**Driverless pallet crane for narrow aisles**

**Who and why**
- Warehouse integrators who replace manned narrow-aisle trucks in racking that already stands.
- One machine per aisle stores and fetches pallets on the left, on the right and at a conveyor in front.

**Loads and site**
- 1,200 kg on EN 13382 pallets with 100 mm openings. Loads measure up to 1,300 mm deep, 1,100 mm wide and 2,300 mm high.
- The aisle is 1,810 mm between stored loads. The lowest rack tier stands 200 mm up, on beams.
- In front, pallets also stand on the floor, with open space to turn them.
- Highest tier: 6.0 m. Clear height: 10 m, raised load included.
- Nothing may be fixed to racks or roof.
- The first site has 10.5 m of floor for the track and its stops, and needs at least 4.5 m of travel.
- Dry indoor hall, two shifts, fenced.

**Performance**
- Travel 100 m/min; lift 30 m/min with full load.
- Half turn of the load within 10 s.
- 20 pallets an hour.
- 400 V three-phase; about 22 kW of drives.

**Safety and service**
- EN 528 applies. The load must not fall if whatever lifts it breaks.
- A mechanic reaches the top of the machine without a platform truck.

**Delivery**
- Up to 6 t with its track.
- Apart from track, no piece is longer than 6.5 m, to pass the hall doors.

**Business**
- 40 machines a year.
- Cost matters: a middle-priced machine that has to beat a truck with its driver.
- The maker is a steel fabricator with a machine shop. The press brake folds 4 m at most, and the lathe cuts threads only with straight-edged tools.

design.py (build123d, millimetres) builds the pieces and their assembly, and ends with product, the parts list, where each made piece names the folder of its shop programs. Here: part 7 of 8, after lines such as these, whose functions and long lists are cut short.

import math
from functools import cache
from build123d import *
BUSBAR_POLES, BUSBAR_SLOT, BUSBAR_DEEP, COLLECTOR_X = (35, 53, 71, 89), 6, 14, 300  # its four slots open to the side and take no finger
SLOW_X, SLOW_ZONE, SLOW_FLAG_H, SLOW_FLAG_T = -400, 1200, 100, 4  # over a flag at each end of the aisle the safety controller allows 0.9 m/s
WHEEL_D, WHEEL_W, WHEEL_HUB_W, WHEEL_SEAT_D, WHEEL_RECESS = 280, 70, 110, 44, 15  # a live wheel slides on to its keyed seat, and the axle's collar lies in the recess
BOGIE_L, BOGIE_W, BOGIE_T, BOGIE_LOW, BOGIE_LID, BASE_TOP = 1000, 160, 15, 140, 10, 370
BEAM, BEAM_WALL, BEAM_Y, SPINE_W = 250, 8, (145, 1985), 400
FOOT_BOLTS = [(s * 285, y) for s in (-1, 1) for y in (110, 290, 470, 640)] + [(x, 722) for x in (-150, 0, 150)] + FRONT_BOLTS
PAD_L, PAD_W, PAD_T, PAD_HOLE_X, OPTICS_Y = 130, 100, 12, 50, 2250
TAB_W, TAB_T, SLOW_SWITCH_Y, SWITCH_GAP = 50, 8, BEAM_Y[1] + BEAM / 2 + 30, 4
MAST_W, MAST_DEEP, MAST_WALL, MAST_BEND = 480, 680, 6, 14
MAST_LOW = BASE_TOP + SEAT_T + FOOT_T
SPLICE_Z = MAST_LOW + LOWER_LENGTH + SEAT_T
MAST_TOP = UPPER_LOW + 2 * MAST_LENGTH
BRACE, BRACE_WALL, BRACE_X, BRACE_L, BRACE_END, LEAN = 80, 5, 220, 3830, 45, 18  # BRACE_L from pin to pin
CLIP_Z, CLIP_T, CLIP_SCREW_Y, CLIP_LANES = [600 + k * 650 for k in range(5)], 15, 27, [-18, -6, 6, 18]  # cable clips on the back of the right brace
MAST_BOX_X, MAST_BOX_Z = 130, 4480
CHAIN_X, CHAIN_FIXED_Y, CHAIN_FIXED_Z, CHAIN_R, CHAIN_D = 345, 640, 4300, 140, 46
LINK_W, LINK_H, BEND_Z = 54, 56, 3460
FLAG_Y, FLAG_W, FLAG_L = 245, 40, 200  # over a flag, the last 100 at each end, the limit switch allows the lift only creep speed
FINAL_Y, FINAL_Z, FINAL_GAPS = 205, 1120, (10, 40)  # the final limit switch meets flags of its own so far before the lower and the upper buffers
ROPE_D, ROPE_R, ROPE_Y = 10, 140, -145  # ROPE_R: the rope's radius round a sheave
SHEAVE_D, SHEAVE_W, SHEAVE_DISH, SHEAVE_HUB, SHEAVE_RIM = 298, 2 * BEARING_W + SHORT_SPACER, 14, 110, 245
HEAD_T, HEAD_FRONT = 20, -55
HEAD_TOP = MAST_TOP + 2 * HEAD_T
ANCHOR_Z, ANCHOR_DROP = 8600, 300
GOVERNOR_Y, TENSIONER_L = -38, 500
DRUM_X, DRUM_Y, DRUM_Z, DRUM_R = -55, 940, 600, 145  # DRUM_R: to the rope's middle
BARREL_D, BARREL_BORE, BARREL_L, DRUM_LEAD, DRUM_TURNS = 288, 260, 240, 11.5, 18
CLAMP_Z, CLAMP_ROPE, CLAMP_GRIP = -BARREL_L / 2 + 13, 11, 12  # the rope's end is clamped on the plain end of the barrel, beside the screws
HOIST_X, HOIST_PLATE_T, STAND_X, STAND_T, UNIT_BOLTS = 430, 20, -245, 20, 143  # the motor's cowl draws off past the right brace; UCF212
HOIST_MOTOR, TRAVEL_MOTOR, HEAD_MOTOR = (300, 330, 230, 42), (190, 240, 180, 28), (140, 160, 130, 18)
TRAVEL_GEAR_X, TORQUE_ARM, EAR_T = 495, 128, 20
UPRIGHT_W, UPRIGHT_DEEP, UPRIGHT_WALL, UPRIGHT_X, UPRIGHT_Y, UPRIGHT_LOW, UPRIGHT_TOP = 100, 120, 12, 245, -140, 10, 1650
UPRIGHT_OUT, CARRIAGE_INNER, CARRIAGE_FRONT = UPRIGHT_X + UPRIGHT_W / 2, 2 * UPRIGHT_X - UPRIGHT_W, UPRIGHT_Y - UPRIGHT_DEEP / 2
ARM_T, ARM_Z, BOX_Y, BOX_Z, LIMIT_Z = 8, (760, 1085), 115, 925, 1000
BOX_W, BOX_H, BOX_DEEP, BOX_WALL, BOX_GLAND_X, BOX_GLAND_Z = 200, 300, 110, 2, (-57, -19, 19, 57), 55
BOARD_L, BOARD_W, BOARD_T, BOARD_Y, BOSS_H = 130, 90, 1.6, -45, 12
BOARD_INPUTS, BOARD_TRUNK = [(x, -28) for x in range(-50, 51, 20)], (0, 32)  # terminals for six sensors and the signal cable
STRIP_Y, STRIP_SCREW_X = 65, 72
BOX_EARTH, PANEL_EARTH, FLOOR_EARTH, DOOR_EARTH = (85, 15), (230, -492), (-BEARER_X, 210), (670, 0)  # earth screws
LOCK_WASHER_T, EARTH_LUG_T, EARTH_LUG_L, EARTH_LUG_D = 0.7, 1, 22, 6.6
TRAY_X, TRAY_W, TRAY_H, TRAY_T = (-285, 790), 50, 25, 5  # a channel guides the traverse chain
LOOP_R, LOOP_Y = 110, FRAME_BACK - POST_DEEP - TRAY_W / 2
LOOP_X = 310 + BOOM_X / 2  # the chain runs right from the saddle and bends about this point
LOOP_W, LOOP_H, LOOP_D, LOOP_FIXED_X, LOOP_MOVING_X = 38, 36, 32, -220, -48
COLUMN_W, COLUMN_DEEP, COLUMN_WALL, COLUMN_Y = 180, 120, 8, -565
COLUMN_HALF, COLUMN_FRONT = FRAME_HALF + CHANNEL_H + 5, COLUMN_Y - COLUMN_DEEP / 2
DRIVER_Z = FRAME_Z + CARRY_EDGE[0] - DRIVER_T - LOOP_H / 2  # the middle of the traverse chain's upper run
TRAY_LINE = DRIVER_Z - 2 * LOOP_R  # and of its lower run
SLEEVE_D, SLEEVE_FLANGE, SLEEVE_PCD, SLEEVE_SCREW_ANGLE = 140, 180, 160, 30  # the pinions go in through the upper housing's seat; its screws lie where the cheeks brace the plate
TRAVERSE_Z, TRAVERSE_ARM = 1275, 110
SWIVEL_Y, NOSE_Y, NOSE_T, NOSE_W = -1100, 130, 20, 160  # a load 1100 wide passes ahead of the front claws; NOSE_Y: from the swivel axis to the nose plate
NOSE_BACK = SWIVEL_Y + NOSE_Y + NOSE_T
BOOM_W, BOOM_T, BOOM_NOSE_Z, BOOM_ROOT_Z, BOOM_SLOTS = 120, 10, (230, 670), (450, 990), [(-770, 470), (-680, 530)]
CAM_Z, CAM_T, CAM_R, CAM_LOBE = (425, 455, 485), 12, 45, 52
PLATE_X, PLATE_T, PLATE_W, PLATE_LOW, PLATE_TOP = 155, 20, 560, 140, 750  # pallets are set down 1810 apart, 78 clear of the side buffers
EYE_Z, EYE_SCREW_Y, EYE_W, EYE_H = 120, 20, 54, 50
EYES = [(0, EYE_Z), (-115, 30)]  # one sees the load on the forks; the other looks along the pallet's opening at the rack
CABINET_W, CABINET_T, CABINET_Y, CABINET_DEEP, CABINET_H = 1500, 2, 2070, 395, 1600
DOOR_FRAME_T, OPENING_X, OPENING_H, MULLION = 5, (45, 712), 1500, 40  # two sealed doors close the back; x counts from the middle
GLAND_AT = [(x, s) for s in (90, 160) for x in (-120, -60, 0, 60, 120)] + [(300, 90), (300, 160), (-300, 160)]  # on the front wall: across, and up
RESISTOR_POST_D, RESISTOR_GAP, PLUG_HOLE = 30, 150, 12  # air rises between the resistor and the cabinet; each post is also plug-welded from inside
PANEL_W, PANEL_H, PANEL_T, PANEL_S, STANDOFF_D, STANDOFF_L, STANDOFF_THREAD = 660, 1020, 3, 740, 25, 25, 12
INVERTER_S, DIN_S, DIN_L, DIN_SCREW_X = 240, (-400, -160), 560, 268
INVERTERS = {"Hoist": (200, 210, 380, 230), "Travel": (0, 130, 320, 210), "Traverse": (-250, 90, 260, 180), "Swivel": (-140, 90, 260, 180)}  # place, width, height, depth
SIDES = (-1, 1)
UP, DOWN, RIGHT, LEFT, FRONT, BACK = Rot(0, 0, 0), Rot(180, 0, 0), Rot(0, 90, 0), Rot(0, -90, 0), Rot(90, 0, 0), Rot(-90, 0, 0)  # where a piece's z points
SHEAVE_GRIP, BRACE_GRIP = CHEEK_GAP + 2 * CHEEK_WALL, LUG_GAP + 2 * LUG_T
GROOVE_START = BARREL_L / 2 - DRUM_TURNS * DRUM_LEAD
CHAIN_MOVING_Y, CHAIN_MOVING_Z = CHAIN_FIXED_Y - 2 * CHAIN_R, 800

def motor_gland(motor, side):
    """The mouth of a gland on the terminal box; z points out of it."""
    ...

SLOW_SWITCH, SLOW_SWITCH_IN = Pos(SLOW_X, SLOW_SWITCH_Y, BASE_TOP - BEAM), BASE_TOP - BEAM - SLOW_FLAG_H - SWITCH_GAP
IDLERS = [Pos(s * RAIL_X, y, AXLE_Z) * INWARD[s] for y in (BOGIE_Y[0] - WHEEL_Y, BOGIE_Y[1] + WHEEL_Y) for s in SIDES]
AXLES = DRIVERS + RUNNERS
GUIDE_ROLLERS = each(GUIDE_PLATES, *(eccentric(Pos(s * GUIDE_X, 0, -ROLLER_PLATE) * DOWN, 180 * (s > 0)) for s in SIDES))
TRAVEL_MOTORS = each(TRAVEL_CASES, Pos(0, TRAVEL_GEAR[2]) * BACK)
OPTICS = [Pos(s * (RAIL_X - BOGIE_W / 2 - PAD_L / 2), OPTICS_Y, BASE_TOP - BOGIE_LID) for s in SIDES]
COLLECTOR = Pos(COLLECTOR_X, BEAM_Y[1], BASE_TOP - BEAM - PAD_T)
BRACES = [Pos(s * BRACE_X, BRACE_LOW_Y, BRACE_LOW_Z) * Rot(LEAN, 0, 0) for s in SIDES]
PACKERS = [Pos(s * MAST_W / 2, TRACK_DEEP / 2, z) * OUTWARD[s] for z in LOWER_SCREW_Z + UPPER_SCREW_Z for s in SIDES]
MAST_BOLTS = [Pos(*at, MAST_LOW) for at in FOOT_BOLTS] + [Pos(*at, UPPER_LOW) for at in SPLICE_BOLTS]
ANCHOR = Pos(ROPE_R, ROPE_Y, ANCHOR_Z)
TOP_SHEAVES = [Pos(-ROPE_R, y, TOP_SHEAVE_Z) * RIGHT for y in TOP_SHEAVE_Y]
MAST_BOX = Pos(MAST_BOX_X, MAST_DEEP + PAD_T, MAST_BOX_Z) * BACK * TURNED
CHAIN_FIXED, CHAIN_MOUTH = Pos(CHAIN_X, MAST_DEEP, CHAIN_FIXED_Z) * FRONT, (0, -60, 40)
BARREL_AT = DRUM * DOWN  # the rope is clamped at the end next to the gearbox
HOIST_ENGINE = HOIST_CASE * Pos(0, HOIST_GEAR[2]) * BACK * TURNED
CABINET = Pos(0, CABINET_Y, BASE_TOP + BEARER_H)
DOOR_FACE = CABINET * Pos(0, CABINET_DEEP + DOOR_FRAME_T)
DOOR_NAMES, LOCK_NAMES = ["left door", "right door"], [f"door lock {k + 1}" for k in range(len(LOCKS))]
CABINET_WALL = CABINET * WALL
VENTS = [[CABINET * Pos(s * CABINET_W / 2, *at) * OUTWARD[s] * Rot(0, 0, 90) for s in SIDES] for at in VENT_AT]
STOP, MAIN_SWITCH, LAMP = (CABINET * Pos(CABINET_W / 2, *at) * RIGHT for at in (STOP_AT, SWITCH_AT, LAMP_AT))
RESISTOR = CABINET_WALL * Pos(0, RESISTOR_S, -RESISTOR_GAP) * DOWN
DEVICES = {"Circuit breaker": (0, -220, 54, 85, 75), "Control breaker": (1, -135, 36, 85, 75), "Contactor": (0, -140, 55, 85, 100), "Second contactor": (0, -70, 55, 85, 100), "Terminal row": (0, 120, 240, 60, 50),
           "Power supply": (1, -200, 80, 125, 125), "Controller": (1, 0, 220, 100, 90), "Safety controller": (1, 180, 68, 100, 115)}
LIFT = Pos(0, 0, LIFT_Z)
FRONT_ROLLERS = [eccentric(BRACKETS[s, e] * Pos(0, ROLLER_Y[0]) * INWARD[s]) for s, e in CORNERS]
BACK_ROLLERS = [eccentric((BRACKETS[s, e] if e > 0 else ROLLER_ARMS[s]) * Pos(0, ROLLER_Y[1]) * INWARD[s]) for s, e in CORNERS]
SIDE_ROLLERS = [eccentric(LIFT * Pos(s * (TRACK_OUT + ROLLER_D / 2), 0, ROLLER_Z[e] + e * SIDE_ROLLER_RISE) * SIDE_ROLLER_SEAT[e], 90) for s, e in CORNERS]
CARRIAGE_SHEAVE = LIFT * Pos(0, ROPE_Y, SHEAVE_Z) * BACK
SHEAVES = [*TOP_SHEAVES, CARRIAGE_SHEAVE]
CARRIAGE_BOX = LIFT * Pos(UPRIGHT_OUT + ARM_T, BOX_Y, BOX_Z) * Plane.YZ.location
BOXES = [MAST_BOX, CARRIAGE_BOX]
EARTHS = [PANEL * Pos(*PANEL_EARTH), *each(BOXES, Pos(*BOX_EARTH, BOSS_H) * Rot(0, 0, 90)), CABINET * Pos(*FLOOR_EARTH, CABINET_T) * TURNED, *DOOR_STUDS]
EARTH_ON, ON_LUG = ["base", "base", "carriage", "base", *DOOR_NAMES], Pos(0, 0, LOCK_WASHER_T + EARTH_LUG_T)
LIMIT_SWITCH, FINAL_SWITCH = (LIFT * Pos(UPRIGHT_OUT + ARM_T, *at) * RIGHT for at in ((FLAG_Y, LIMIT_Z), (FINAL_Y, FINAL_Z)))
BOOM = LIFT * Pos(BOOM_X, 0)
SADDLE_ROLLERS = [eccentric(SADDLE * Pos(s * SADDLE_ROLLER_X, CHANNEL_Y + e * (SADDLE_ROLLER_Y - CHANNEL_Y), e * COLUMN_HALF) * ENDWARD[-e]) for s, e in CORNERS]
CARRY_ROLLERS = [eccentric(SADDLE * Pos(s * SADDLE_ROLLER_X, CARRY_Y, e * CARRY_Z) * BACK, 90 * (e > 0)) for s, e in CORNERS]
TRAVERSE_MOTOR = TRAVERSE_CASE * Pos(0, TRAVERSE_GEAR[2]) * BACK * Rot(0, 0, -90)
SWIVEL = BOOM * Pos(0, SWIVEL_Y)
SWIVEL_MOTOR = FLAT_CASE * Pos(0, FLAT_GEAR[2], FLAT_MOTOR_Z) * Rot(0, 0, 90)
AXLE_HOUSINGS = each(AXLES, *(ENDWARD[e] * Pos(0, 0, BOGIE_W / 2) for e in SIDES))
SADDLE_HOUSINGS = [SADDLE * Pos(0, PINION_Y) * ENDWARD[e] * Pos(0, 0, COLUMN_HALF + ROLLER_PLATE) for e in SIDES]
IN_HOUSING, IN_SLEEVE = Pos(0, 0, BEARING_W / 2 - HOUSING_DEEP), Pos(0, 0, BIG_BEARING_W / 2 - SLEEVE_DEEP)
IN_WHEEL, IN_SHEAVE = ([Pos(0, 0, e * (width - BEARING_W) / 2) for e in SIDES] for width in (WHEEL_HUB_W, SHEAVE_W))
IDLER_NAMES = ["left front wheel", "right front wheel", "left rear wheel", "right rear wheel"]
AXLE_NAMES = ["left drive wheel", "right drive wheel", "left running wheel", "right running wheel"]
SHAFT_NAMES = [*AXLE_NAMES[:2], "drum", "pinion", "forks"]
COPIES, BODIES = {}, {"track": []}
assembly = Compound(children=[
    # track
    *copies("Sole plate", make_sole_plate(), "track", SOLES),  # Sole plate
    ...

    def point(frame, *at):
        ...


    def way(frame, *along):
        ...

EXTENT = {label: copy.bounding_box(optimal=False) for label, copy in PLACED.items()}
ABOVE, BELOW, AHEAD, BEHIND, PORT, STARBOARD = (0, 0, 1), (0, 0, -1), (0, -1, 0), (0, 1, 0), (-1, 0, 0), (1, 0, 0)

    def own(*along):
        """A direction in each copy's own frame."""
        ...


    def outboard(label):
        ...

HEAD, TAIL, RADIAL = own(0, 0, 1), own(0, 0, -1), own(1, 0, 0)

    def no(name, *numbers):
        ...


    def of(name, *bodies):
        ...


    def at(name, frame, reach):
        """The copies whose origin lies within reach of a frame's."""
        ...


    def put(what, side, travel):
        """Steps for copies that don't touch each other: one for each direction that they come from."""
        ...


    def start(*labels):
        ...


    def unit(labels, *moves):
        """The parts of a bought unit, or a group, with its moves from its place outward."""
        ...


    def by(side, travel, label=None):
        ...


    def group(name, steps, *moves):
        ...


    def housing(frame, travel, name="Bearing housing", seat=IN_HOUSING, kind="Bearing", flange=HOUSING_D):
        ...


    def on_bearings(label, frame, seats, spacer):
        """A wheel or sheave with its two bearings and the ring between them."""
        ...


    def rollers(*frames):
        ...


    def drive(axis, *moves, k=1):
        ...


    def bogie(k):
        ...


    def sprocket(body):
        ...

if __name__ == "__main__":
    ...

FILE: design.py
    def idler(k, frame):
        return (group(f"idle wheel {k}", on_bearings(f"Idle wheel-{k}", frame, IN_WHEEL, "Long spacer") + sprocket(IDLER_NAMES[k - 1]), by(ABOVE, 300))
                + put(at("Short spacer", frame, WHEEL_W), BELOW, 200) + put(no("Wheel pin", k), TAIL, 190) + put(at("Circlip", frame, BOGIE_W), HEAD, 20))

    def live_wheel(k, frame):
        """The wheel goes in through the lid, and its axle from outside; the housings follow."""
        axle, = at("Drive axle", frame, 1) + at("Live axle", frame, 1)
        return (group(f"live wheel {k}", start(f"Live wheel-{k}") + sprocket(AXLE_NAMES[k - 1]), by(ABOVE, 300)) + group(f"axle {k}", start(axle) + put(no("Wheel key", k), RADIAL, 20), by(way(frame, 0, 0, -1), 300))
                + put(at("Short spacer", frame, WHEEL_W), HEAD, 150) + housing(AXLE_HOUSINGS[2 * k - 1], 140) + housing(AXLE_HOUSINGS[2 * k - 2], 50) + put(at("Circlip", frame, BOGIE_W), HEAD, 150))

    def sheave(k, side):
        frame = SHEAVES[k - 1]
        beside = [label for label in at("Short spacer", frame, SHEAVE_W) if label not in at("Short spacer", frame, 1)]
        return (put(beside[:1], side, 200) + group(f"sheave {k}", on_bearings(f"Sheave-{k}", frame, IN_SHEAVE, "Short spacer"), by(side, 260)) + put(beside[1:], side, 200)
                + put(no("Sheave pin", k), TAIL, 120) + put(at("Circlip", frame, SHEAVE_GRIP), HEAD, 20))

    def roller_bracket(k):
        """1 and 3 are the lower brackets, 2 and 4 the upper ones."""
        side, upper = (k + 1) // 2, k % 2 == 0
        plate, *ribs = [f"{name}-{side}" for name in ("Roller bracket", "Long bracket rib", "Short bracket rib")] if upper else no("Lower roller bracket", side) + no("Lower bracket rib", k, k + 1)
        steps = (start(plate) + put(ribs[:1], outboard, 50) + put(no("Side roller lug", k), BEHIND, 130) + put(ribs[1:], outboard, 80)
                 + rollers(FRONT_ROLLERS[k - 1], *([BACK_ROLLERS[k - 1]] if upper else []), SIDE_ROLLERS[k - 1]))
        return group(f"roller bracket {k}", steps, by(outboard, 100, plate)) + put(no("Bracket screw", *range(6 * k - 5, 6 * k + 1)), HEAD, 45)

    def roller_arm(k):
        arm = f"Roller arm-{k}"
        return group(f"roller arm {k}", start(arm) + rollers(BACK_ROLLERS[2 * k - 2]), by(outboard, 100, arm)) + put(no("Roller arm screw", *range(4 * k - 3, 4 * k + 1)), HEAD, 45)

    def safety_catch(k):
        return put(("Left safety catch", "Right safety catch")[k - 1], outboard, 100) + put(no("Catch screw", *range(4 * k - 3, 4 * k + 1)), HEAD, 45)

    def shaft_end(k, travel):
        return put(of("Wedge lock washer", SHAFT_NAMES[k - 1]), HEAD, travel) + put(no("Shaft end screw", k), HEAD, travel)

    def earthing(k):
        return [step for name in ("Earth lock washer", "Earth lug", "Earth screw") for step in put(no(name, k), HEAD, 120)]

    def junction_box(body, earth):
        def fit(*rows):
            return [step for name, travel in rows for step in put(of(name, body), HEAD, travel)]
        return [*fit(("Junction box", 50), ("Box screw", 130)), *earthing(earth),
                *fit(("Terminal strip", 120), ("Strip screw", 120), ("Sensor board", 120), ("Board screw", 120), ("Junction lid", 30), ("Lid screw", 30), ("Chain end", 40), ("Chain screw", 30))]

    def steps(*rows):
        return [step for row in rows for step in put(*row)]

    TAILS = {name: list(COPIES[name])[len(PACKERS):] for name in ("Track packer", "Track screw")}

    def section(name, upper):
        """The copies on the mast above its splice, or those below it."""
        return [label for label in COPIES[name] if (EXTENT[label].center().Z > SPLICE_Z) == upper and label not in TAILS.get(name, ())]

    def mast_fittings(upper):
        return steps(*((section(name, upper), side, travel) for name, side, travel in (("Rib", AHEAD, 100), ("Transport bar", AHEAD if upper else BEHIND, 100), ("Limit flag", STARBOARD, 50), ("Ladder arm", BEHIND, 50),
                                                                                       ("Ladder rest", STARBOARD, 60), ("Track packer", outboard, 30))))

    def mast_bolts(numbers, *moves):
        return [step for name in ("Foot washer", "Foot bolt") for step in unit(no(name, *numbers), *moves)]

    def door(k):
        """Fitted out on the bench, hooked in with its tongues, swung shut and pinned."""
        body, side, locks = DOOR_NAMES[k - 1], SIDES[k - 1], (2 * k - 1, 2 * k)
        fitted = [*start(f"Cabinet door-{k}"), *steps((of("Door stiffener", body), AHEAD, 50), (of("Door knuckle", body), outboard, 30), (of("Door seal", body), AHEAD, 50)),
                  *steps(*((of(name, body), HEAD, 20) for name in ("Earth screw", "Earth lock washer", "Earth lug", "Earth nut"))),
                  *(step for n in locks for step in unit(no("Door lock", n) + no("Lock knob", n), by(BEHIND, 40))),
                  *steps(*((no(name, *locks), AHEAD, 40) for name in ("Door lock nut", "Lock tongue", "Tongue screw")))]
        bench, hung = group(body, fitted, by(STARBOARD, 22 * side), by(BEHIND, 100))
        swing = {"at": point(DOOR_FACE, side * OPENING_X[0], -DOOR_FRAME_T, 0), "axis": [0, 0, side], "angle": 2.5}
        return [bench, {**hung, "turn": swing}, *put(no("Hinge pin", *locks), HEAD, 70)]

    def through_door(name, *moves):
        return unit(list(COPIES[name]), *moves, by(BEHIND, 500))

    BASE = [*start("Spine-1"), *put("Front cross beam", AHEAD, 100), *put("Cross beam", BEHIND, 100), *(step for k in range(1, 5) for step in bogie(k)),
            *steps(("Plinth web", AHEAD, 50), ("Plinth face", AHEAD, 50), ("Plinth cheek", outboard, 50)),
            *steps(("Bearer", BEHIND, 50), ("Mast seat", ABOVE, 50), ("Hoist plate", ABOVE, 50), ("Hoist bracket", BELOW, 250), ("Drum stand", ABOVE, 50), ("Buffer shelf", AHEAD, 50), ("Buffer hanger", BEHIND, 50), ("Shelf gusset", AHEAD, 200), ("Torque lug", ABOVE, 200),
                   (no("Sensor pad", 1, 2), ABOVE, 50), (no("Sensor pad", 3), BELOW, 50), ("Switch tab", BELOW, 50), ("Lower brace lug", ABOVE, 50), ("Chain slipper", BELOW, 250), ("Slipper washer", HEAD, 250), ("Slipper screw", HEAD, 250)),
            *(step for k, frame in enumerate(IDLERS, 1) for step in idler(k, frame)), *(step for k, frame in enumerate(AXLES, 1) for step in live_wheel(k, frame)), *rollers(*GUIDE_ROLLERS),
            *({"put": [chain], "in_place": "threaded"} for chain in COPIES["Drive chain"]), *steps(("Wheel cover", ABOVE, 40), ("Wheel cover screw", HEAD, 30)),
            *put("Travel key", RADIAL, 20), *(step for k, s in enumerate(SIDES, 1) for step in drive("Travel", by(PORT, 99 * s), by(BEHIND, 180), by(STARBOARD, 50 * s), by(ABOVE, 300), k=k)),
            *shaft_end(1, 100), *shaft_end(2, 100), *steps(("Torque bolt", HEAD, 100), ("Large buffer", HEAD, 40), ("Hydraulic buffer", HEAD, 40), ("Buffer screw", HEAD, 45),
                   ("Rangefinder", HEAD, 50), ("Data link", HEAD, 50), ("Slow down switch", HEAD, 40)),
            *unit(["Current collector-1", "Collector arm-1"], by(BELOW, 50)), *put("Pad screw", HEAD, 30)]
    HOIST_DRUM = [*start("Drum barrel-1"), *put("Drum disc", HEAD, 50), *put("Drum hub", HEAD, 100),
                  *group("drum shaft", start("Drum shaft-1") + put(no("Drum key", 1, 2), RADIAL, 20), by(PORT, 520)),
                  *steps(("Drum set screw", HEAD, 30), (no("Drum key", 3), RADIAL, 20), ("Rope clamp", own(-1, 0, 0), 60), ("Clamp screw", HEAD, 40))]
    LOWER_MAST = [*start("Mast foot-1"), *steps(("Lower mast shell", outboard, 100), (section("Diaphragm", False), AHEAD, 700), ("Lower mast front", AHEAD, 100), ("Splice seat", ABOVE, 50), ("Splice gusset", AHEAD, 100),
                                                ("Foot gusset", outboard, 100)), *mast_fittings(False),
                  *steps(("Lower lift track", outboard, 100), (section("Track screw", False), HEAD, 45), ("Track dowel", ABOVE, 30), ("Rope tensioner", HEAD, 40))]
    UPPER_MAST = [*start("Splice flange-1"), *(step for k in range(1, 5) for step in put(no("Mast shell", k), outboard, 100)),
                  *steps((section("Diaphragm", True), AHEAD, 700), (no("Mast front", 1), AHEAD, 100), (no("Mast front", 2), AHEAD, 100), ("Mast cap", ABOVE, 50), ("Transport stub", outboard, 50), ("Brace seat", BEHIND, 50),
                         ("Upper brace lug", BEHIND, 50), ("Box pad", BEHIND, 50)), *mast_fittings(True),
                  *(step for k in (1, 2) for step in group(f"track {k}", start(f"Lift track-{k}") + put(no("Track cap", k), ABOVE, 50) + put(no("Top buffer", k), HEAD, 30), by(outboard, 100, f"Lift track-{k}"))),
                  *put(section("Track screw", True), HEAD, 45)]
    MAST_HEAD = [*start("Head plate-1"), *steps(("Head pedestal", ABOVE, 50), ("Head cheek", ABOVE, 50), ("Head end", HEAD, 30), ("Keeper lug", ABOVE, 50), ("Anchor lug", ABOVE, 50)), *sheave(1, ABOVE), *sheave(2, ABOVE),
                 *steps(("Keeper bolt", HEAD, 120), ("Keeper nut", HEAD, 30), ("Rope anchor", AHEAD, 100), (no("Brace pin", 5), TAIL, 130), (no("Small circlip", 5), HEAD, 20), ("Rope terminal", HEAD, 40))]
    SWITCHGEAR = [*start("Mounting plate-1"), *steps(("Clinch nut", HEAD, 15), ("Hoist inverter", HEAD, 50), ("Travel inverter", HEAD, 50), ("Head inverter", HEAD, 50), ("DIN rail", HEAD, 50), ("Panel screw", HEAD, 30)), *earthing(1),
                  *steps(*((name, HEAD, 30) for name in DEVICES if name in COPIES))]
    CUBICLE = [*start("Cabinet shell-1"), *steps(("Standoff", HEAD, 30), ("Resistor post", HEAD, 30), ("Cabinet left side", PORT, 50), ("Cabinet right side", STARBOARD, 50)),
               *group("door frame", start("Door frame-1") + steps(("Mullion", AHEAD, 50), ("Frame knuckle", BEHIND, 30)), by(BEHIND, 100)),
               *group("switchgear", SWITCHGEAR, by(BEHIND, 30), by(PORT, sum(OPENING_X) / 2), by(BEHIND, 500)),
               *steps(("Mounting screw", HEAD, 40), ("Filter fan", HEAD, 70), ("Outlet filter", HEAD, 50), ("Brake resistor", HEAD, 50), ("Resistor screw", HEAD, 30), ("Cable gland", HEAD, 30), ("Small gland", HEAD, 30), ("Signal lamp", HEAD, 60)),
               *through_door("Gland nut", by(BEHIND, 60), by(STARBOARD, 250)), *through_door("Small gland nut"),
               *unit(["Stop collar-1", "Stop button-1"], by(STARBOARD, 40)), *unit(["Main switch collar-1", "Main switch knob-1"], by(STARBOARD, 40)),
               *(step for name in ("Lamp nut", "Stop contacts", "Main switch contacts") for step in through_door(name, by(PORT, 150)))]
    CARRIAGE = [*start("Carriage sill-1"), *steps(("Upright", outboard, 50), ("Carriage tie", AHEAD, 100), ("Sheave plate", BEHIND, 100), ("Carriage gusset", AHEAD, 100), ("Upright cap", ABOVE, 30), ("Frame pad", AHEAD, 50),
                                                ("Chain arm", STARBOARD, 50), ("Rope keeper", AHEAD, 100), ("Shield post", AHEAD, 100), ("Apron", AHEAD, 50)),
                *sheave(3, AHEAD), *steps(("Sheave shield", AHEAD, 50), ("Shield screw", HEAD, 30)),
                *steps(("Governor", BEHIND, 50), ("Governor screw", HEAD, 40), ("Trip rod", STARBOARD, 400), ("Limit switch", HEAD, 40), ("Final limit switch", HEAD, 40)), *junction_box("carriage", 3),
                *roller_bracket(3), *roller_bracket(4), *roller_arm(2), *safety_catch(2)]
    TRAVERSE_FRAME = [*start("Rack beam-1"), *steps(("Inner post", ABOVE, 50), ("Lower stay", ABOVE, 50), ("Mid rail", ABOVE, 320), ("Upper stay", ABOVE, 50), ("End post", outboard, 100), (no("Rack beam", 2), ABOVE, 50),
                                                  ("Roller channel", HEAD, 50), ("Wear strip", AHEAD, 60), ("Chain tray", AHEAD, 60), ("Rack shim", AHEAD, 50), ("Rack", AHEAD, 50), ("Rack screw", HEAD, 130), ("Rack dowel", HEAD, 130),
                                                  (no("Loop end", 1), HEAD, 40), (of("Loop screw", "carriage"), HEAD, 30))]
    SADDLE_AND_BOOM = [*start("Column-1"), *steps(("Saddle top", ABOVE, 50), ("Saddle bottom", BELOW, 50), (no("Saddle cheek", 1, 2), PORT, 50), ("Carrying plate", BEHIND, 120),
                                                ("Stop bar", STARBOARD, 200), (no("Saddle cheek", 3, 4), STARBOARD, 50), ("Chain driver", BEHIND, 100),
                                                (no("Boom side", 1), AHEAD, 50), ("Boom floor", AHEAD, 50), ("Boom roof", STARBOARD, 150), (no("Boom side", 2), STARBOARD, 50),
                                                ("Nose plate", AHEAD, 50), ("Block cheek", AHEAD, 50), ("Switch bracket", AHEAD, 50), ("Bumper boss", HEAD, 30), ("Swivel bumper", HEAD, 30), ("Position switch", HEAD, 40)),
                       *(step for k in (1, 2) for step in unit(no("Oiler", k) + no("Oiler felt", k), by(BEHIND, 250))), *put("Oiler screw", HEAD, 30),
                       *rollers(*SADDLE_ROLLERS, *CARRY_ROLLERS), *steps((no("Loop end", 2), HEAD, 40), (of("Loop screw", "boom"), HEAD, 30))]
    PINION_SET = [*start("Pinion shaft-1"), *steps(("Pinion key", RADIAL, 20), ("Pinion", HEAD, 330))]
    SLEEVE = "Pinion housing", IN_SLEEVE, "Pinion bearing", SLEEVE_FLANGE
    FORK_CARRIER = [*start("Fork plate-1"), *steps(("Fork lug", PORT, 50), ("Upright web", PORT, 60), ("Cross web", PORT, 60), ("Fork hub", HEAD, 50), ("Fork", STARBOARD, 50), ("Fork screw", HEAD, 100), ("Fork nut", HEAD, 35),
                                                 ("Photo eye", HEAD, 30), ("Eye screw", HEAD, 50))]
    ORDER = [
        # track and base
        *start(*COPIES["Sole plate"]), *steps(("Levelling screw", HEAD, 30), ("Floor rail", ABOVE, 50), ("Slow down flag", ABOVE, 50), (no("End stop foot", 3), ABOVE, 50), ("Low stop face", ABOVE, 50)),
        *group("base", BASE, by(ABOVE, 200)), *put(no("Claw", 1, 2), AHEAD, 1900), *put(no("Claw", 3, 4), BEHIND, 4300), *put(of("Wedge lock washer", "base"), HEAD, 20), *put("Claw bolt", HEAD, 45),
        *unit(["Conductor rail-1"], by(STARBOARD, 30), by(BEHIND, 2200)), *steps((no("End stop foot", 1, 2), ABOVE, 50), ("End stop face", ABOVE, 150), ("End stop rib", ABOVE, 400)),
        # hoist
        *unit(["Bearing unit housing-1", "Bearing unit ring-1"], by(PORT, 50)), *put("Bearing unit screw", HEAD, 60), *group("drum", HOIST_DRUM, by(STARBOARD, 110)), *put("Grub screw", HEAD, 30),
        *drive("Hoist", by(STARBOARD, 170)), *put("Hoist screw", HEAD, 60), *shaft_end(3, 130), *steps(("Drum hood", BEHIND, 250), ("Hood screw", HEAD, 30)),
        # mast and cabinet
        *group("lower mast", LOWER_MAST, by(ABOVE, 500)), *(step for row in (range(1, 5), range(5, 9), range(9, 12)) for step in mast_bolts(row, by(ABOVE, 500))),
        *mast_bolts([14], by(ABOVE, 60), by(PORT, 45), by(AHEAD, 400)), *mast_bolts([12, 13, 15, 16], by(ABOVE, 60), by(AHEAD, 400)),
        *steps((TAILS["Track packer"], AHEAD, 100), (TAILS["Track screw"], HEAD, 45)),
        *group("upper mast", UPPER_MAST, by(ABOVE, 100)), *mast_bolts(range(len(FOOT_BOLTS) + 1, len(MAST_BOLTS) + 1), by(ABOVE, 60)),
        *steps(("Brace", BEHIND, 250), (no("Brace pin", 1, 2, 3, 4), TAIL, 130), (no("Small circlip", 1, 2, 3, 4), HEAD, 20), ("Cable clip", HEAD, 30), ("Clip screw", HEAD, 30),
               (no("Ladder", 1), STARBOARD, 100), (no("Ladder", 2), STARBOARD, 100), ("Ladder screw", HEAD, 80)),
        *group("mast head", MAST_HEAD, by(ABOVE, 150)), *put("Head screw", HEAD, 330), *junction_box("base", 2),
        *group("cabinet", CUBICLE, by(BEHIND, 600)), *put("Cabinet screw", HEAD, 100), *earthing(4), *door(1), *door(2),
        # the carriage comes on from the right with the rollers of that side
        *group("carriage", CARRIAGE, by(STARBOARD, 80), by(AHEAD, 500)), *roller_bracket(1), *roller_bracket(2), *roller_arm(1), *safety_catch(1),
        *group("traverse frame", TRAVERSE_FRAME, by(AHEAD, 100)), *put("Frame screw", HEAD, 100), *put("Chain bend", STARBOARD, 60),
        # the saddle runs in from the frame's open end; the pinions go down through both racks
        *group("boom", SADDLE_AND_BOOM, by(PORT, 250)), *unit(["Loop bend-1"], by(ABOVE, 30), by(AHEAD, 100)), *housing(SADDLE_HOUSINGS[0], 200, *SLEEVE), *group("pinions", PINION_SET, by(ABOVE, 900)), *housing(SADDLE_HOUSINGS[1], 230, *SLEEVE),
        *put("Traverse key", RADIAL, 20), *drive("Traverse", by(ABOVE, 130)), *shaft_end(4, 80), *put("Traverse torque screw", HEAD, 170),
        *(step for k in (1, 2) for step in group(f"frame end {k}", start(f"Frame end-{k}") + put(no("Traverse buffer", 2 * k - 1, 2 * k) + no("Side buffer", k), HEAD, 30), by(outboard, 60, f"Frame end-{k}"))),
        *put("Frame end screw", HEAD, 35),
        # swivel
        *(step for k in (1, 2) for step in group(f"swivel block {k}", start(f"Swivel block-{k}") + put(no("Swivel bush", k), TAIL, 100) + put(no("Grease nipple", k), HEAD, 20), by(AHEAD, 150))),
        *steps(("Block shim", AHEAD, 150), ("Block bolt", HEAD, 45)), *unit(["Thrust housing washer-1", "Thrust balls-1", "Thrust shaft washer-1"], by(ABOVE, 40)), *group("fork carrier", FORK_CARRIER, by(STARBOARD, 250)),
        *put("Cam ring", AHEAD, 150), *group("swivel shaft", start("Swivel shaft-1") + put(no("Swivel key", 2), RADIAL, 20), by(ABOVE, 640)),
        *steps((no("Swivel key", 1), BELOW, 80), ("Hub set screw", HEAD, 50), ("Cam set screw", HEAD, 20), ("Swivel gear key", RADIAL, 20), ("Shaft guard", AHEAD, 260), ("Guard screw", HEAD, 20)),
        *drive("Swivel", by(ABOVE, 120)), *shaft_end(5, 80), *put("Swivel torque screw", HEAD, 140),
    ]

    # ============================================================ ropes and cables
    def cable(d, finish, *legs):
        """A run through corners, given leg by leg as (body, frame, corners); a corner's fourth number is its bend radius."""
        corners = [(body, (frame * Pos(*c[:3])).position, c[3] if len(c) > 3 else 4 * d) for body, frame, *leg in legs for c in leg]
        runs = [b[1] - a[1] for a, b in zip(corners, corners[1:])]
        wanted = [0, *(r * math.tan(math.radians(a.get_angle(b)) / 2) for (_, _, r), a, b in zip(corners[1:], runs, runs[1:])), 0]
        through = []
        for k, run in enumerate(runs):
            share, ahead = min(1, run.length / (wanted[k] + wanted[k + 1] + 1e-6)), run.normalized()
            for (body, corner, _), off in ((corners[k], share * wanted[k]), (corners[k + 1], -share * wanted[k + 1])):
                if not through or (corner + ahead * off - Vector(through[-1][1])).length > 0.5:
                    through.append([body, point(Pos(corner + ahead * off)), way(UP, *ahead)])
        return {"d": d, "finish": finish, "through": through}

    def wrap(body, frame, radius, angles, lead=0, z=0):
        """Points of a rope that goes round the z axis of a frame, counter-clockwise."""
        return [[body, point(frame * Rot(0, 0, a), radius, 0, z + lead * a / 360), way(frame * Rot(0, 0, a), 0, 1, lead / (2 * math.pi * radius))] for a in angles]

    WOUND = 14.25  # turns on the drum as drawn; more than two stay on it with the forks on the floor
    HOIST_ROPE = [*wrap("drum", BARREL_AT, (BARREL_D + ROPE_D) / 2, (-195, -180, -160), 0, CLAMP_Z + CLAMP_ROPE),
                  *wrap("drum", BARREL_AT, (BARREL_D + ROPE_D) / 2, (-120, -80, -40), (GROOVE_START - CLAMP_Z - CLAMP_ROPE) * 360 / 160, GROOVE_START),
                  *wrap("drum", BARREL_AT, DRUM_R, range(0, round(360 * WOUND), 45), DRUM_LEAD, GROOVE_START), *wrap("base", BARREL_AT, DRUM_R, [360 * WOUND], DRUM_LEAD, GROOVE_START),
                  *(p for body, a in (("base", 90), ("rear sheave", 135), ("base", 180)) for p in wrap(body, TOP_SHEAVES[1], ROPE_R, [a])),
                  *(p for body, a in (("base", 180), ("front sheave", 225), ("base", 270)) for p in wrap(body, TOP_SHEAVES[0], ROPE_R, [a])),
                  *(p for a in range(180, 361, 45) for p in wrap("carriage sheave" if a == 270 else "carriage", CARRIAGE_SHEAVE * DOWN, ROPE_R, [a])),
                  ["rope anchor", point(ANCHOR, 0, 0, 90 - ANCHOR_DROP), ABOVE]]

    def in_cabinet(*corners):
        return "base", CABINET_WALL, *corners

    def terminal(name, end, across=0, level=0.4):
        """The middle of the upper (1) or lower (-1) face of a device or inverter, seen from the cabinet's wall."""
        x, s, height, depth = (DEVICES[name][1], DIN_S[DEVICES[name][0]], *DEVICES[name][3:]) if name in DEVICES else (INVERTERS[name][0], INVERTER_S, *INVERTERS[name][2:])
        return x + across, PANEL_S + s + end * height / 2, CABINET_T + STANDOFF_L + PANEL_T + level * depth

    def plugged(name, end, across=0, level=0.4, lead=40, height=None):
        """Corners that leave a terminal and rise to a height in front of the devices."""
        x, s, n = terminal(name, end, across, level)
        return [(x, s, n), (x, s + end * lead, n), *([(x, s + end * lead, height)] if height else [])]

    def link(d, finish, first, second):
        return cable(d, finish, in_cabinet(*first, *reversed(second)))

    def out_of_cabinet(k, inside, out):
        """From a terminal through gland k to a corner so far outside the wall."""
        x, s = GLAND_AT[k]
        return in_cabinet(*inside, (x, s, inside[-1][2]), (x, s, -out))

    def from_inverter(k, name, across, out):
        x, s, n = terminal(name, -1, across, 0.9)
        return out_of_cabinet(k, [(x, s, n), (x, s - 120, n), (GLAND_AT[k][0], 330, n)], out)

    def into_motor(body, frame, motor, side, lead):
        return body, frame * motor_gland(motor, side), (0, 0, lead), (0, 0, 0)

    def into_lug(k, lead):
        return EARTH_ON[k], EARTHS[k] * Pos(0, EARTH_LUG_L, LOCK_WASHER_T + EARTH_LUG_D / 2), (0, lead, 0), (0, 0, 0)

    def to_side_panel(frame, depth, lead=70):
        return "base", frame * Pos(0, 0, -depth), (0, 0, -lead), (0, 0, 0)

    POWER, MOTOR, SIGNAL, LOW_VOLTS, EARTH, WIRE_ROPE = "black rubber", "#26282a plastic", "#55595c plastic", "#1d3f8f plastic", "#7fb52a plastic", "steel"
    STRIP_IN, STRIP_OUT, STRIP_Z, OVER_STRIP, OUTSIDE = STRIP_Y + 22, STRIP_Y - 22, 50, 80, BOX_H / 2 + 70
    ON_BOARD = BOSS_H + BOARD_T + 7  # the top of the board's headers
    LOOP_LOW = BEND_Z - CHAIN_R
    TRUNKS = [SIGNAL, MOTOR, MOTOR, SIGNAL]  # to the carriage: safety, traverse, swivel and signal cable

    def lift_chain(across=0):
        return [("base", CHAIN_FIXED, (across, *CHAIN_MOUTH[1:])),
                ("chain loop", UP, (CHAIN_X + across, CHAIN_FIXED_Y, LOOP_LOW, CHAIN_R), (CHAIN_X + across, CHAIN_MOVING_Y, LOOP_LOW, CHAIN_R)),
                ("carriage", LIFT, (CHAIN_X + across, CHAIN_MOVING_Y, CHAIN_MOVING_Z + CHAIN_MOUTH[1]))]

    def traverse_chain(dy=0, dz=0):
        y, r = LOOP_Y + dy, LOOP_R + dz
        return [("carriage", LIFT, (LOOP_FIXED_X, y, TRAY_LINE - dz)), ("traverse loop", LIFT, (LOOP_X + r, y, TRAY_LINE - dz, r), (LOOP_X + r, y, DRIVER_Z + dz, r)), ("boom", BOOM, (LOOP_MOVING_X, y, DRIVER_Z + dz))]

    def up_the_brace(k, first):
        """Four cables lie side by side on the back of the right brace and end on the strip in the mast's box."""
        x, lane, lie, low = BOX_GLAND_X[k], CLIP_LANES[-1 - k], BRACE / 2 + 7, 330 + 30 * k
        return cable(10, TRUNKS[k], first, ("base", BRACES[1], (-60 if k else 60, lie, low), (lane, lie, low + 120), (lane, lie, BRACE_L - 500), (lane - 90, lie, BRACE_L - 250)),
                     ("base", MAST_BOX, (x / 2 + 20, -BOX_H / 2 - 210, BOX_GLAND_Z + 10), (x, -OUTSIDE, BOX_GLAND_Z), (x, -100, BOX_GLAND_Z), (x, STRIP_OUT, STRIP_Z)))

    def through_the_lift_chain(k, *end):
        x, across, rise = BOX_GLAND_X[k], 10.5 * (k - 1.5), OUTSIDE + 25 * k
        return cable(10, TRUNKS[k], ("base", MAST_BOX, (x, STRIP_IN, STRIP_Z), (x, BOX_H / 2 - 10, BOX_GLAND_Z), (x, rise, BOX_GLAND_Z)),
                     ("base", UP, (CHAIN_X - 50, MAST_DEEP + PAD_T + BOX_GLAND_Z, MAST_BOX_Z + rise), (CHAIN_X + across, CHAIN_FIXED_Y, MAST_BOX_Z + rise)), *lift_chain(across),
                     ("carriage", LIFT, (CHAIN_X + across, CHAIN_MOVING_Y, BOX_Z + rise)), ("carriage", CARRIAGE_BOX, (-x, rise, BOX_GLAND_Z), (-x, BOX_H / 2 - 10, BOX_GLAND_Z), *end))

    def to_the_boom(x, inside, dy, dz, side=0):
        """From the carriage's box behind both uprights into the tray's left end, through the traverse chain and behind the column to its right side."""
        gap, low, high = BOX_GLAND_Z + side, TRAY_LINE - dz, DRIVER_Z + dz
        behind, entry, turn, column = UPRIGHT_Y + UPRIGHT_DEEP / 2 + 12 - dy, TRAY_X[0] - 60 + dy, -COLUMN_W / 2 - 22 - dy, COLUMN_Y + COLUMN_DEEP / 2 + 12 - dy
        past_the_rope = [(160, behind, low), (80, behind - 30, low), (-80, behind - 30, low), (-160, behind, low)]
        return [("carriage", CARRIAGE_BOX, *inside, (x, -BOX_H / 2 + 15, gap), (x, low - BOX_Z, gap)),
                ("carriage", LIFT, (UPRIGHT_OUT + ARM_T + gap, behind, low), *past_the_rope, (entry, behind, low), (entry, LOOP_Y + dy, low)), *traverse_chain(dy, dz),
                ("boom", BOOM, (turn, LOOP_Y + dy, high), (turn, column, high), (COLUMN_W / 2 + 22, column, high))]

    def on_board(k, height):
        x, y = BOARD_INPUTS[k]
        return (x, BOARD_Y + y, ON_BOARD), (x, BOARD_Y + y, height)

    def head_sensor(k, *end):
        """Down the column's side and forward under the boom."""
        x, y = 10 * k - 20, COLUMN_Y - 10 - 5 * k
        return cable(4, SIGNAL, *to_the_boom(BOX_GLAND_X[k // 4] + 5 * (k % 2) - 2, on_board(k, 45), 4 * k - 8, -6, 5 * (k // 2 % 2) - 2),
                     ("boom", BOOM, (COLUMN_W / 2 + 22, y, DRIVER_Z - 6), (COLUMN_W / 2 + 22, y, BOOM_ROOT_Z[0] - 40), (COLUMN_W / 2 + 22, COLUMN_FRONT - 35, BOOM_ROOT_Z[0] - 42 - 5 * k), (x, COLUMN_FRONT - 45, BOOM_ROOT_Z[0] - 48 - 5 * k),
                      (x, NOSE_BACK + 5, BOOM_NOSE_Z[0] - 22)), *end)

    def cam_switch(k):
        x, y, rear = 10 * k - 20, NOSE_Y - 8, CAM_LOBE + 52
        return head_sensor(k, ("boom", SWIVEL, (x, y, BOOM_NOSE_Z[0] - 22), (x, y, CAM_Z[k] - 40), (0, y, CAM_Z[k]), (0, rear, CAM_Z[k])))

    def travel_motor(s, k):
        beside = s * (SPINE_W / 2 + 9)
        return cable(14, MOTOR, from_inverter(k, "Travel", -25 * s, 190), ("base", UP, (s * 90, 1750, BASE_TOP + 15), (s * 230, 1640, BASE_TOP + 15), (s * 230, 1520, 310), (beside, 1400, 310), (beside, 700, 310), (s * (TRAVEL_GEAR_X - 140), 494, 310)),
                     into_motor("base", TRAVEL_MOTORS[s > 0], TRAVEL_MOTOR, -s, 64))

    def optical_unit(s, k):
        return cable(9, SIGNAL, out_of_cabinet(k, plugged("Controller", -1, -40 * s, height=170), 150), ("base", UP, (s * 100, 1840, BASE_TOP + 12), (s * 400, 1840, BASE_TOP + 12)),
                     ("base", OPTICS[s > 0], (0, -260, 35), (0, -92, 35)))

    # Supply rails
    #   400 V 3-phase, 50 A: conductor rail, collector, 4G10 cable, main switch, circuit breaker; from there by the control breaker (6 A) to the 24 V supply, and through two contactors in series and the fuses of the terminal row to the four inverters
    #   24 V DC, 10 A: power supply; feeds controller, safety controller and its switches, contactor coils, fans, lamp, encoders and, by the signal cable, the sensor board (fused at 1 A)
    #   protective earth: fourth pole of the conductor rail, terminal row, earth screws of the mounting plate, of the cabinet's floor and the base, and of both doors; a core of each motor cable, which also earths both junction boxes
    # Loads: each motor has one hybrid cable with cores for its windings, its spring brake and its encoder, all on its own inverter
    #   hoist, 15 kW, 29 A (44 A peak): fuses 40 A, hoist inverter, 4G6; the braking resistor (3G4) hangs on the DC link that hoist and travel inverters share
    #   travel, 2 x 3 kW, 13 A (20 A peak): fuses 20 A, travel inverter, 4G2.5 to each motor
    #   traverse, 0.75 kW, 1.9 A, and swivel, 0.37 kW, 1.1 A: fuses 6 A and a head inverter each, 4G1.5 by the mast's box, the lift chain, the carriage's box and the traverse chain
    #   three position switches: sensor board, then the signal cable (12 x 0.5) to the controller
    #   rangefinder and data link: controller, a hybrid lead each for supply and bus; the rangefinder and the motors' encoders check each other; fans and lamp: 2 x 0.75
    # Safety controller
    #   inputs, each on two channels: stop button; final limit switch, governor's switch and the rope's load cell (overload, slack rope), by the terminal strips and the safety cable (12 x 0.5);
    #     slow-down switch, against the speed that the travel inverter reports; the braking resistor's thermal switch (2 x 0.75)
    #   outputs: both contactors, and a lead to each inverter (6 x 0.5) that takes off its torque and the supply of its brake, so that the brakes fall in while the DC link is still alive
    # The aisle's fence with its gate switches, the reflector, the fixed data link and the feed of the conductor rail belong to the warehouse and are left out
    # Ties on the base, the mast's back and the boom, and the glands' seals (one hole for each cable) aren't drawn
    CABLES = [
        {"d": ROPE_D, "finish": WIRE_ROPE, "through": HOIST_ROPE},
        cable(6, WIRE_ROPE, ("base", UP, (0, GOVERNOR_Y, MAST_LOW + TENSIONER_L), (0, GOVERNOR_Y, MAST_TOP + HEAD_T - 70))),
        *(cable(CHAIN_D, "black plastic", lift_chain()[end], ("chain loop", UP, (CHAIN_X, y, BEND_Z))) for end, y in ((0, CHAIN_FIXED_Y), (-1, CHAIN_MOVING_Y))),
        *(cable(LOOP_D, "black plastic", traverse_chain()[end], ("traverse loop", LIFT, (LOOP_X, LOOP_Y, z))) for end, z in ((0, TRAY_LINE), (-1, DRIVER_Z))),
        # 400 V
        cable(16, POWER, ("base", COLLECTOR, (0, -70, -14), (0, -190, -14)), ("base", UP, (COLLECTOR_X, 1795, BASE_TOP + 30), (120, 1795, BASE_TOP + 30)),
              in_cabinet((*GLAND_AT[0], -120), (*GLAND_AT[0], 330)), to_side_panel(MAIN_SWITCH * Pos(0, 14), 57, 130)),
        cable(12, POWER, in_cabinet(*plugged("Circuit breaker", 1, -10, lead=50, height=200)), to_side_panel(MAIN_SWITCH * Pos(0, -14), 57)),
        link(10, POWER, plugged("Circuit breaker", -1, 0), plugged("Contactor", -1, 0, 0.3)), link(10, POWER, plugged("Contactor", 1, -5), plugged("Second contactor", 1, 5)),
        link(10, POWER, plugged("Second contactor", -1, 10, 0.25), plugged("Terminal row", -1, -100, 0.5, 52.5)),
        link(10, POWER, plugged("Circuit breaker", -1, -15, lead=45, height=175), plugged("Control breaker", -1, 0, height=175)), link(6, POWER, plugged("Control breaker", 1, 0, 0.2, 70), plugged("Power supply", 1, -25, 0.12, 50)),
        link(8, POWER, plugged("Hoist", 1, -60, 130 / INVERTERS["Hoist"][3]), plugged("Travel", 1, 30, 130 / INVERTERS["Travel"][3], 70)),
        *(link(d, POWER, plugged("Terminal row", 1, across, lead=50, height=175), plugged(name, -1, 0, 145 / INVERTERS[name][3], 110))
          for name, d, across in (("Hoist", 12, 90), ("Travel", 10, 10), ("Swivel", 7, -50), ("Traverse", 7, -80))),
        cable(5, EARTH, in_cabinet(*plugged("Terminal row", -1, 110, 0.4, 10)), into_lug(0, 10)),
        cable(5, EARTH, in_cabinet(*plugged("Terminal row", -1, 92, 0.7, 30)), into_lug(3, 40)),
        *(cable(5, EARTH, in_cabinet(*plugged("Terminal row", -1, across, 0.7, 30, 250)), ("base", CABINET, (s * 500, 330, 300), (s * 720, 300, 560)), into_lug(k, 70)) for s, across, k in ((-1, 76, 4), (1, 60, 5))),
        *(cable(4, EARTH, (EARTH_ON[k], box, (20, STRIP_OUT, BOSS_H + 7), (20, BOX_EARTH[1], BOSS_H + 7)), into_lug(k, 15)) for k, box in enumerate(BOXES, 1)),
        # 24 V and control
        link(5, LOW_VOLTS, plugged("Power supply", 1, 25, 0.3, 27.5), plugged("Controller", 1, -90)), link(5, LOW_VOLTS, plugged("Controller", 1, 90), plugged("Safety controller", 1, -20, 0.31)),
        *(link(4, LOW_VOLTS, plugged("Safety controller", -1, across, 0.55, lead), plugged(name, 1, 18, 0.63, 147.5 - lead)) for name, across, lead in (("Contactor", -20, 40), ("Second contactor", -5, 55))),
        cable(5, LOW_VOLTS, in_cabinet(*plugged("Safety controller", 1, 15, lead=25, height=290)), to_side_panel(STOP, 47)),
        cable(4, LOW_VOLTS, in_cabinet(*plugged("Controller", 1, -60, lead=25, height=280)), to_side_panel(LAMP, 40)),
        *(cable(4, LOW_VOLTS, in_cabinet(*plugged("Power supply", -1, across, 0.6, 25, 300)), to_side_panel(vent, 45, 40)) for vent, across in zip(VENTS[0], (25, -25))),
        *(link(5, SIGNAL, plugged("Controller", 1, across, 0.6, 70), plugged(name, -1, 0, 0.45, 40)) for name, across in (("Hoist", 45), ("Travel", 15), ("Swivel", -15), ("Traverse", -40))),
        *(link(5, LOW_VOLTS, plugged("Safety controller", 1, across, 0.6, 90), plugged(name, -1, 20, 0.45, 60)) for name, across in (("Hoist", 27), ("Travel", 5), ("Swivel", -5), ("Traverse", -27))),
        # on the base
        cable(17, MOTOR, from_inverter(9, "Hoist", 40, 330), ("base", UP, (-60, 1500, 470), (HOIST_X - 300, 1358, 600)), into_motor("base", HOIST_ENGINE, HOIST_MOTOR, -1, 105)),

        cable(11, POWER, from_inverter(8, "Hoist", -50, RESISTOR_GAP + 80), ("base", RESISTOR, (GLAND_AT[8][0], 250, 80))),
        cable(5, LOW_VOLTS, out_of_cabinet(11, plugged("Safety controller", -1, 28, lead=25, height=150), 70), ("base", RESISTOR, (110, 450, 80), (110, 250, 80))),
        cable(5, LOW_VOLTS, out_of_cabinet(10, plugged("Safety controller", -1, 18, lead=35, height=160), 80), ("base", UP, (SLOW_X + 100, 1990, BASE_TOP + 10), (SLOW_X + 100, SLOW_SWITCH_Y, BASE_TOP + 10)),
              ("base", SLOW_SWITCH, (0, 0, 150), (0, 0, 50 - SLOW_SWITCH_IN))),
        travel_motor(-1, 4), travel_motor(1, 2), optical_unit(-1, 3), optical_unit(1, 1),
        # to the mast and the carriage
        up_the_brace(0, out_of_cabinet(12, plugged("Safety controller", -1, 8, lead=45, height=190), 100)), up_the_brace(1, from_inverter(5, "Traverse", 25, 100)), up_the_brace(2, from_inverter(6, "Swivel", 25, 100)),
        up_the_brace(3, out_of_cabinet(7, plugged("Controller", -1, 10, lead=45, height=150), 100)),
        *(through_the_lift_chain(k, (-BOX_GLAND_X[k], STRIP_IN, STRIP_Z)) for k in range(3)),
        through_the_lift_chain(3, (-BOX_GLAND_X[3] + 15, STRIP_IN + 3, OVER_STRIP), (BOARD_TRUNK[0], BOARD_Y + BOARD_TRUNK[1], OVER_STRIP), (BOARD_TRUNK[0], BOARD_Y + BOARD_TRUNK[1], ON_BOARD)),
        cable(4, SIGNAL, ("base", MAST_BOX, (BOX_GLAND_X[3] + 7.5, STRIP_IN, STRIP_Z), (BOX_GLAND_X[3] + 7.5, BOX_H / 2 - 10, BOX_GLAND_Z), (BOX_GLAND_X[3] + 7.5, OUTSIDE, BOX_GLAND_Z)),
              ("base", UP, (60, MAST_DEEP + 4, MAST_BOX_Z + 400), (60, MAST_DEEP + 4, HEAD_TOP + 12), (60, 0, HEAD_TOP + 12)), ("rope anchor", ANCHOR, (-80, 0, -105), (-BRACE / 2, 0, -105))),
        cable(4, SIGNAL, ("carriage", LIMIT_SWITCH, (0, 0, 30), (0, 0, 62.5)), ("carriage", CARRIAGE_BOX, (FLAG_Y - BOX_Y, OUTSIDE - 25, 62.5), (BOX_GLAND_X[3], OUTSIDE - 25, 62.5), (BOX_GLAND_X[3], BOX_H / 2 - 10, 62.5),
                                                                                (BOX_GLAND_X[3], STRIP_IN, OVER_STRIP), *reversed(on_board(5, OVER_STRIP)))),
        cable(4, SIGNAL, ("carriage", FINAL_SWITCH, (0, 0, 30), (0, 0, 47.5)), ("carriage", CARRIAGE_BOX, (BOX_GLAND_X[3], FINAL_Z - BOX_Z, 47.5), (BOX_GLAND_X[3], BOX_H / 2 - 10, 47.5), (BOX_GLAND_X[3] - 8, STRIP_IN, 40))),
        cable(4, SIGNAL, ("carriage", LIFT, (78, -40, ARM_Z[1] + 12), (UPRIGHT_OUT + ARM_T + BOX_GLAND_Z, -40, ARM_Z[1] + 12)),
              ("carriage", CARRIAGE_BOX, (-40 - BOX_Y, OUTSIDE, BOX_GLAND_Z), (BOX_GLAND_X[0] - 7.5, OUTSIDE, BOX_GLAND_Z), (BOX_GLAND_X[0] - 7.5, BOX_H / 2 - 10, BOX_GLAND_Z), (BOX_GLAND_X[0], STRIP_IN, 40))),
        # to the boom
        cable(10, MOTOR, *to_the_boom(BOX_GLAND_X[3], [(BOX_GLAND_X[3], STRIP_OUT, STRIP_Z)], 5.2, 3),
              ("boom", BOOM, (COLUMN_W / 2 + 22, COLUMN_Y - 12, DRIVER_Z + 3), (COLUMN_W / 2 + 22, COLUMN_Y - 12, TRAVERSE_Z - 60)), into_motor("boom", TRAVERSE_MOTOR, HEAD_MOTOR, -1, 56)),
        cable(10, MOTOR, *to_the_boom(BOX_GLAND_X[2], [(BOX_GLAND_X[2], STRIP_OUT, STRIP_Z)], -5.2, 3),
              ("boom", BOOM, (COLUMN_W / 2 + 22, COLUMN_Y - 24, DRIVER_Z + 3), (COLUMN_W / 2 + 22, COLUMN_Y - 24, 1090)), into_motor("boom", SWIVEL_MOTOR, HEAD_MOTOR, -1, 56)),
        *(cam_switch(k) for k in range(3)),
        head_sensor(3, ("boom", SWIVEL, (10, NOSE_Y - 10, 115), (-3, 0, 115)), ("forks", SWIVEL, (-3, 0, 60), (PLATE_X + PLATE_T + 12, 0, 60), (PLATE_X + PLATE_T + 12, 0, EYE_Z - EYE_H / 2))),
        head_sensor(4, ("boom", SWIVEL, (20, NOSE_Y - 10, 115), (3, 0, 115)), ("forks", SWIVEL, (3, 0, 65), (PLATE_X + PLATE_T + 12, -40, EYES[1][1]), (PLATE_X + PLATE_T + 12, EYES[1][0] + EYE_W / 2, EYES[1][1]))),
    ]
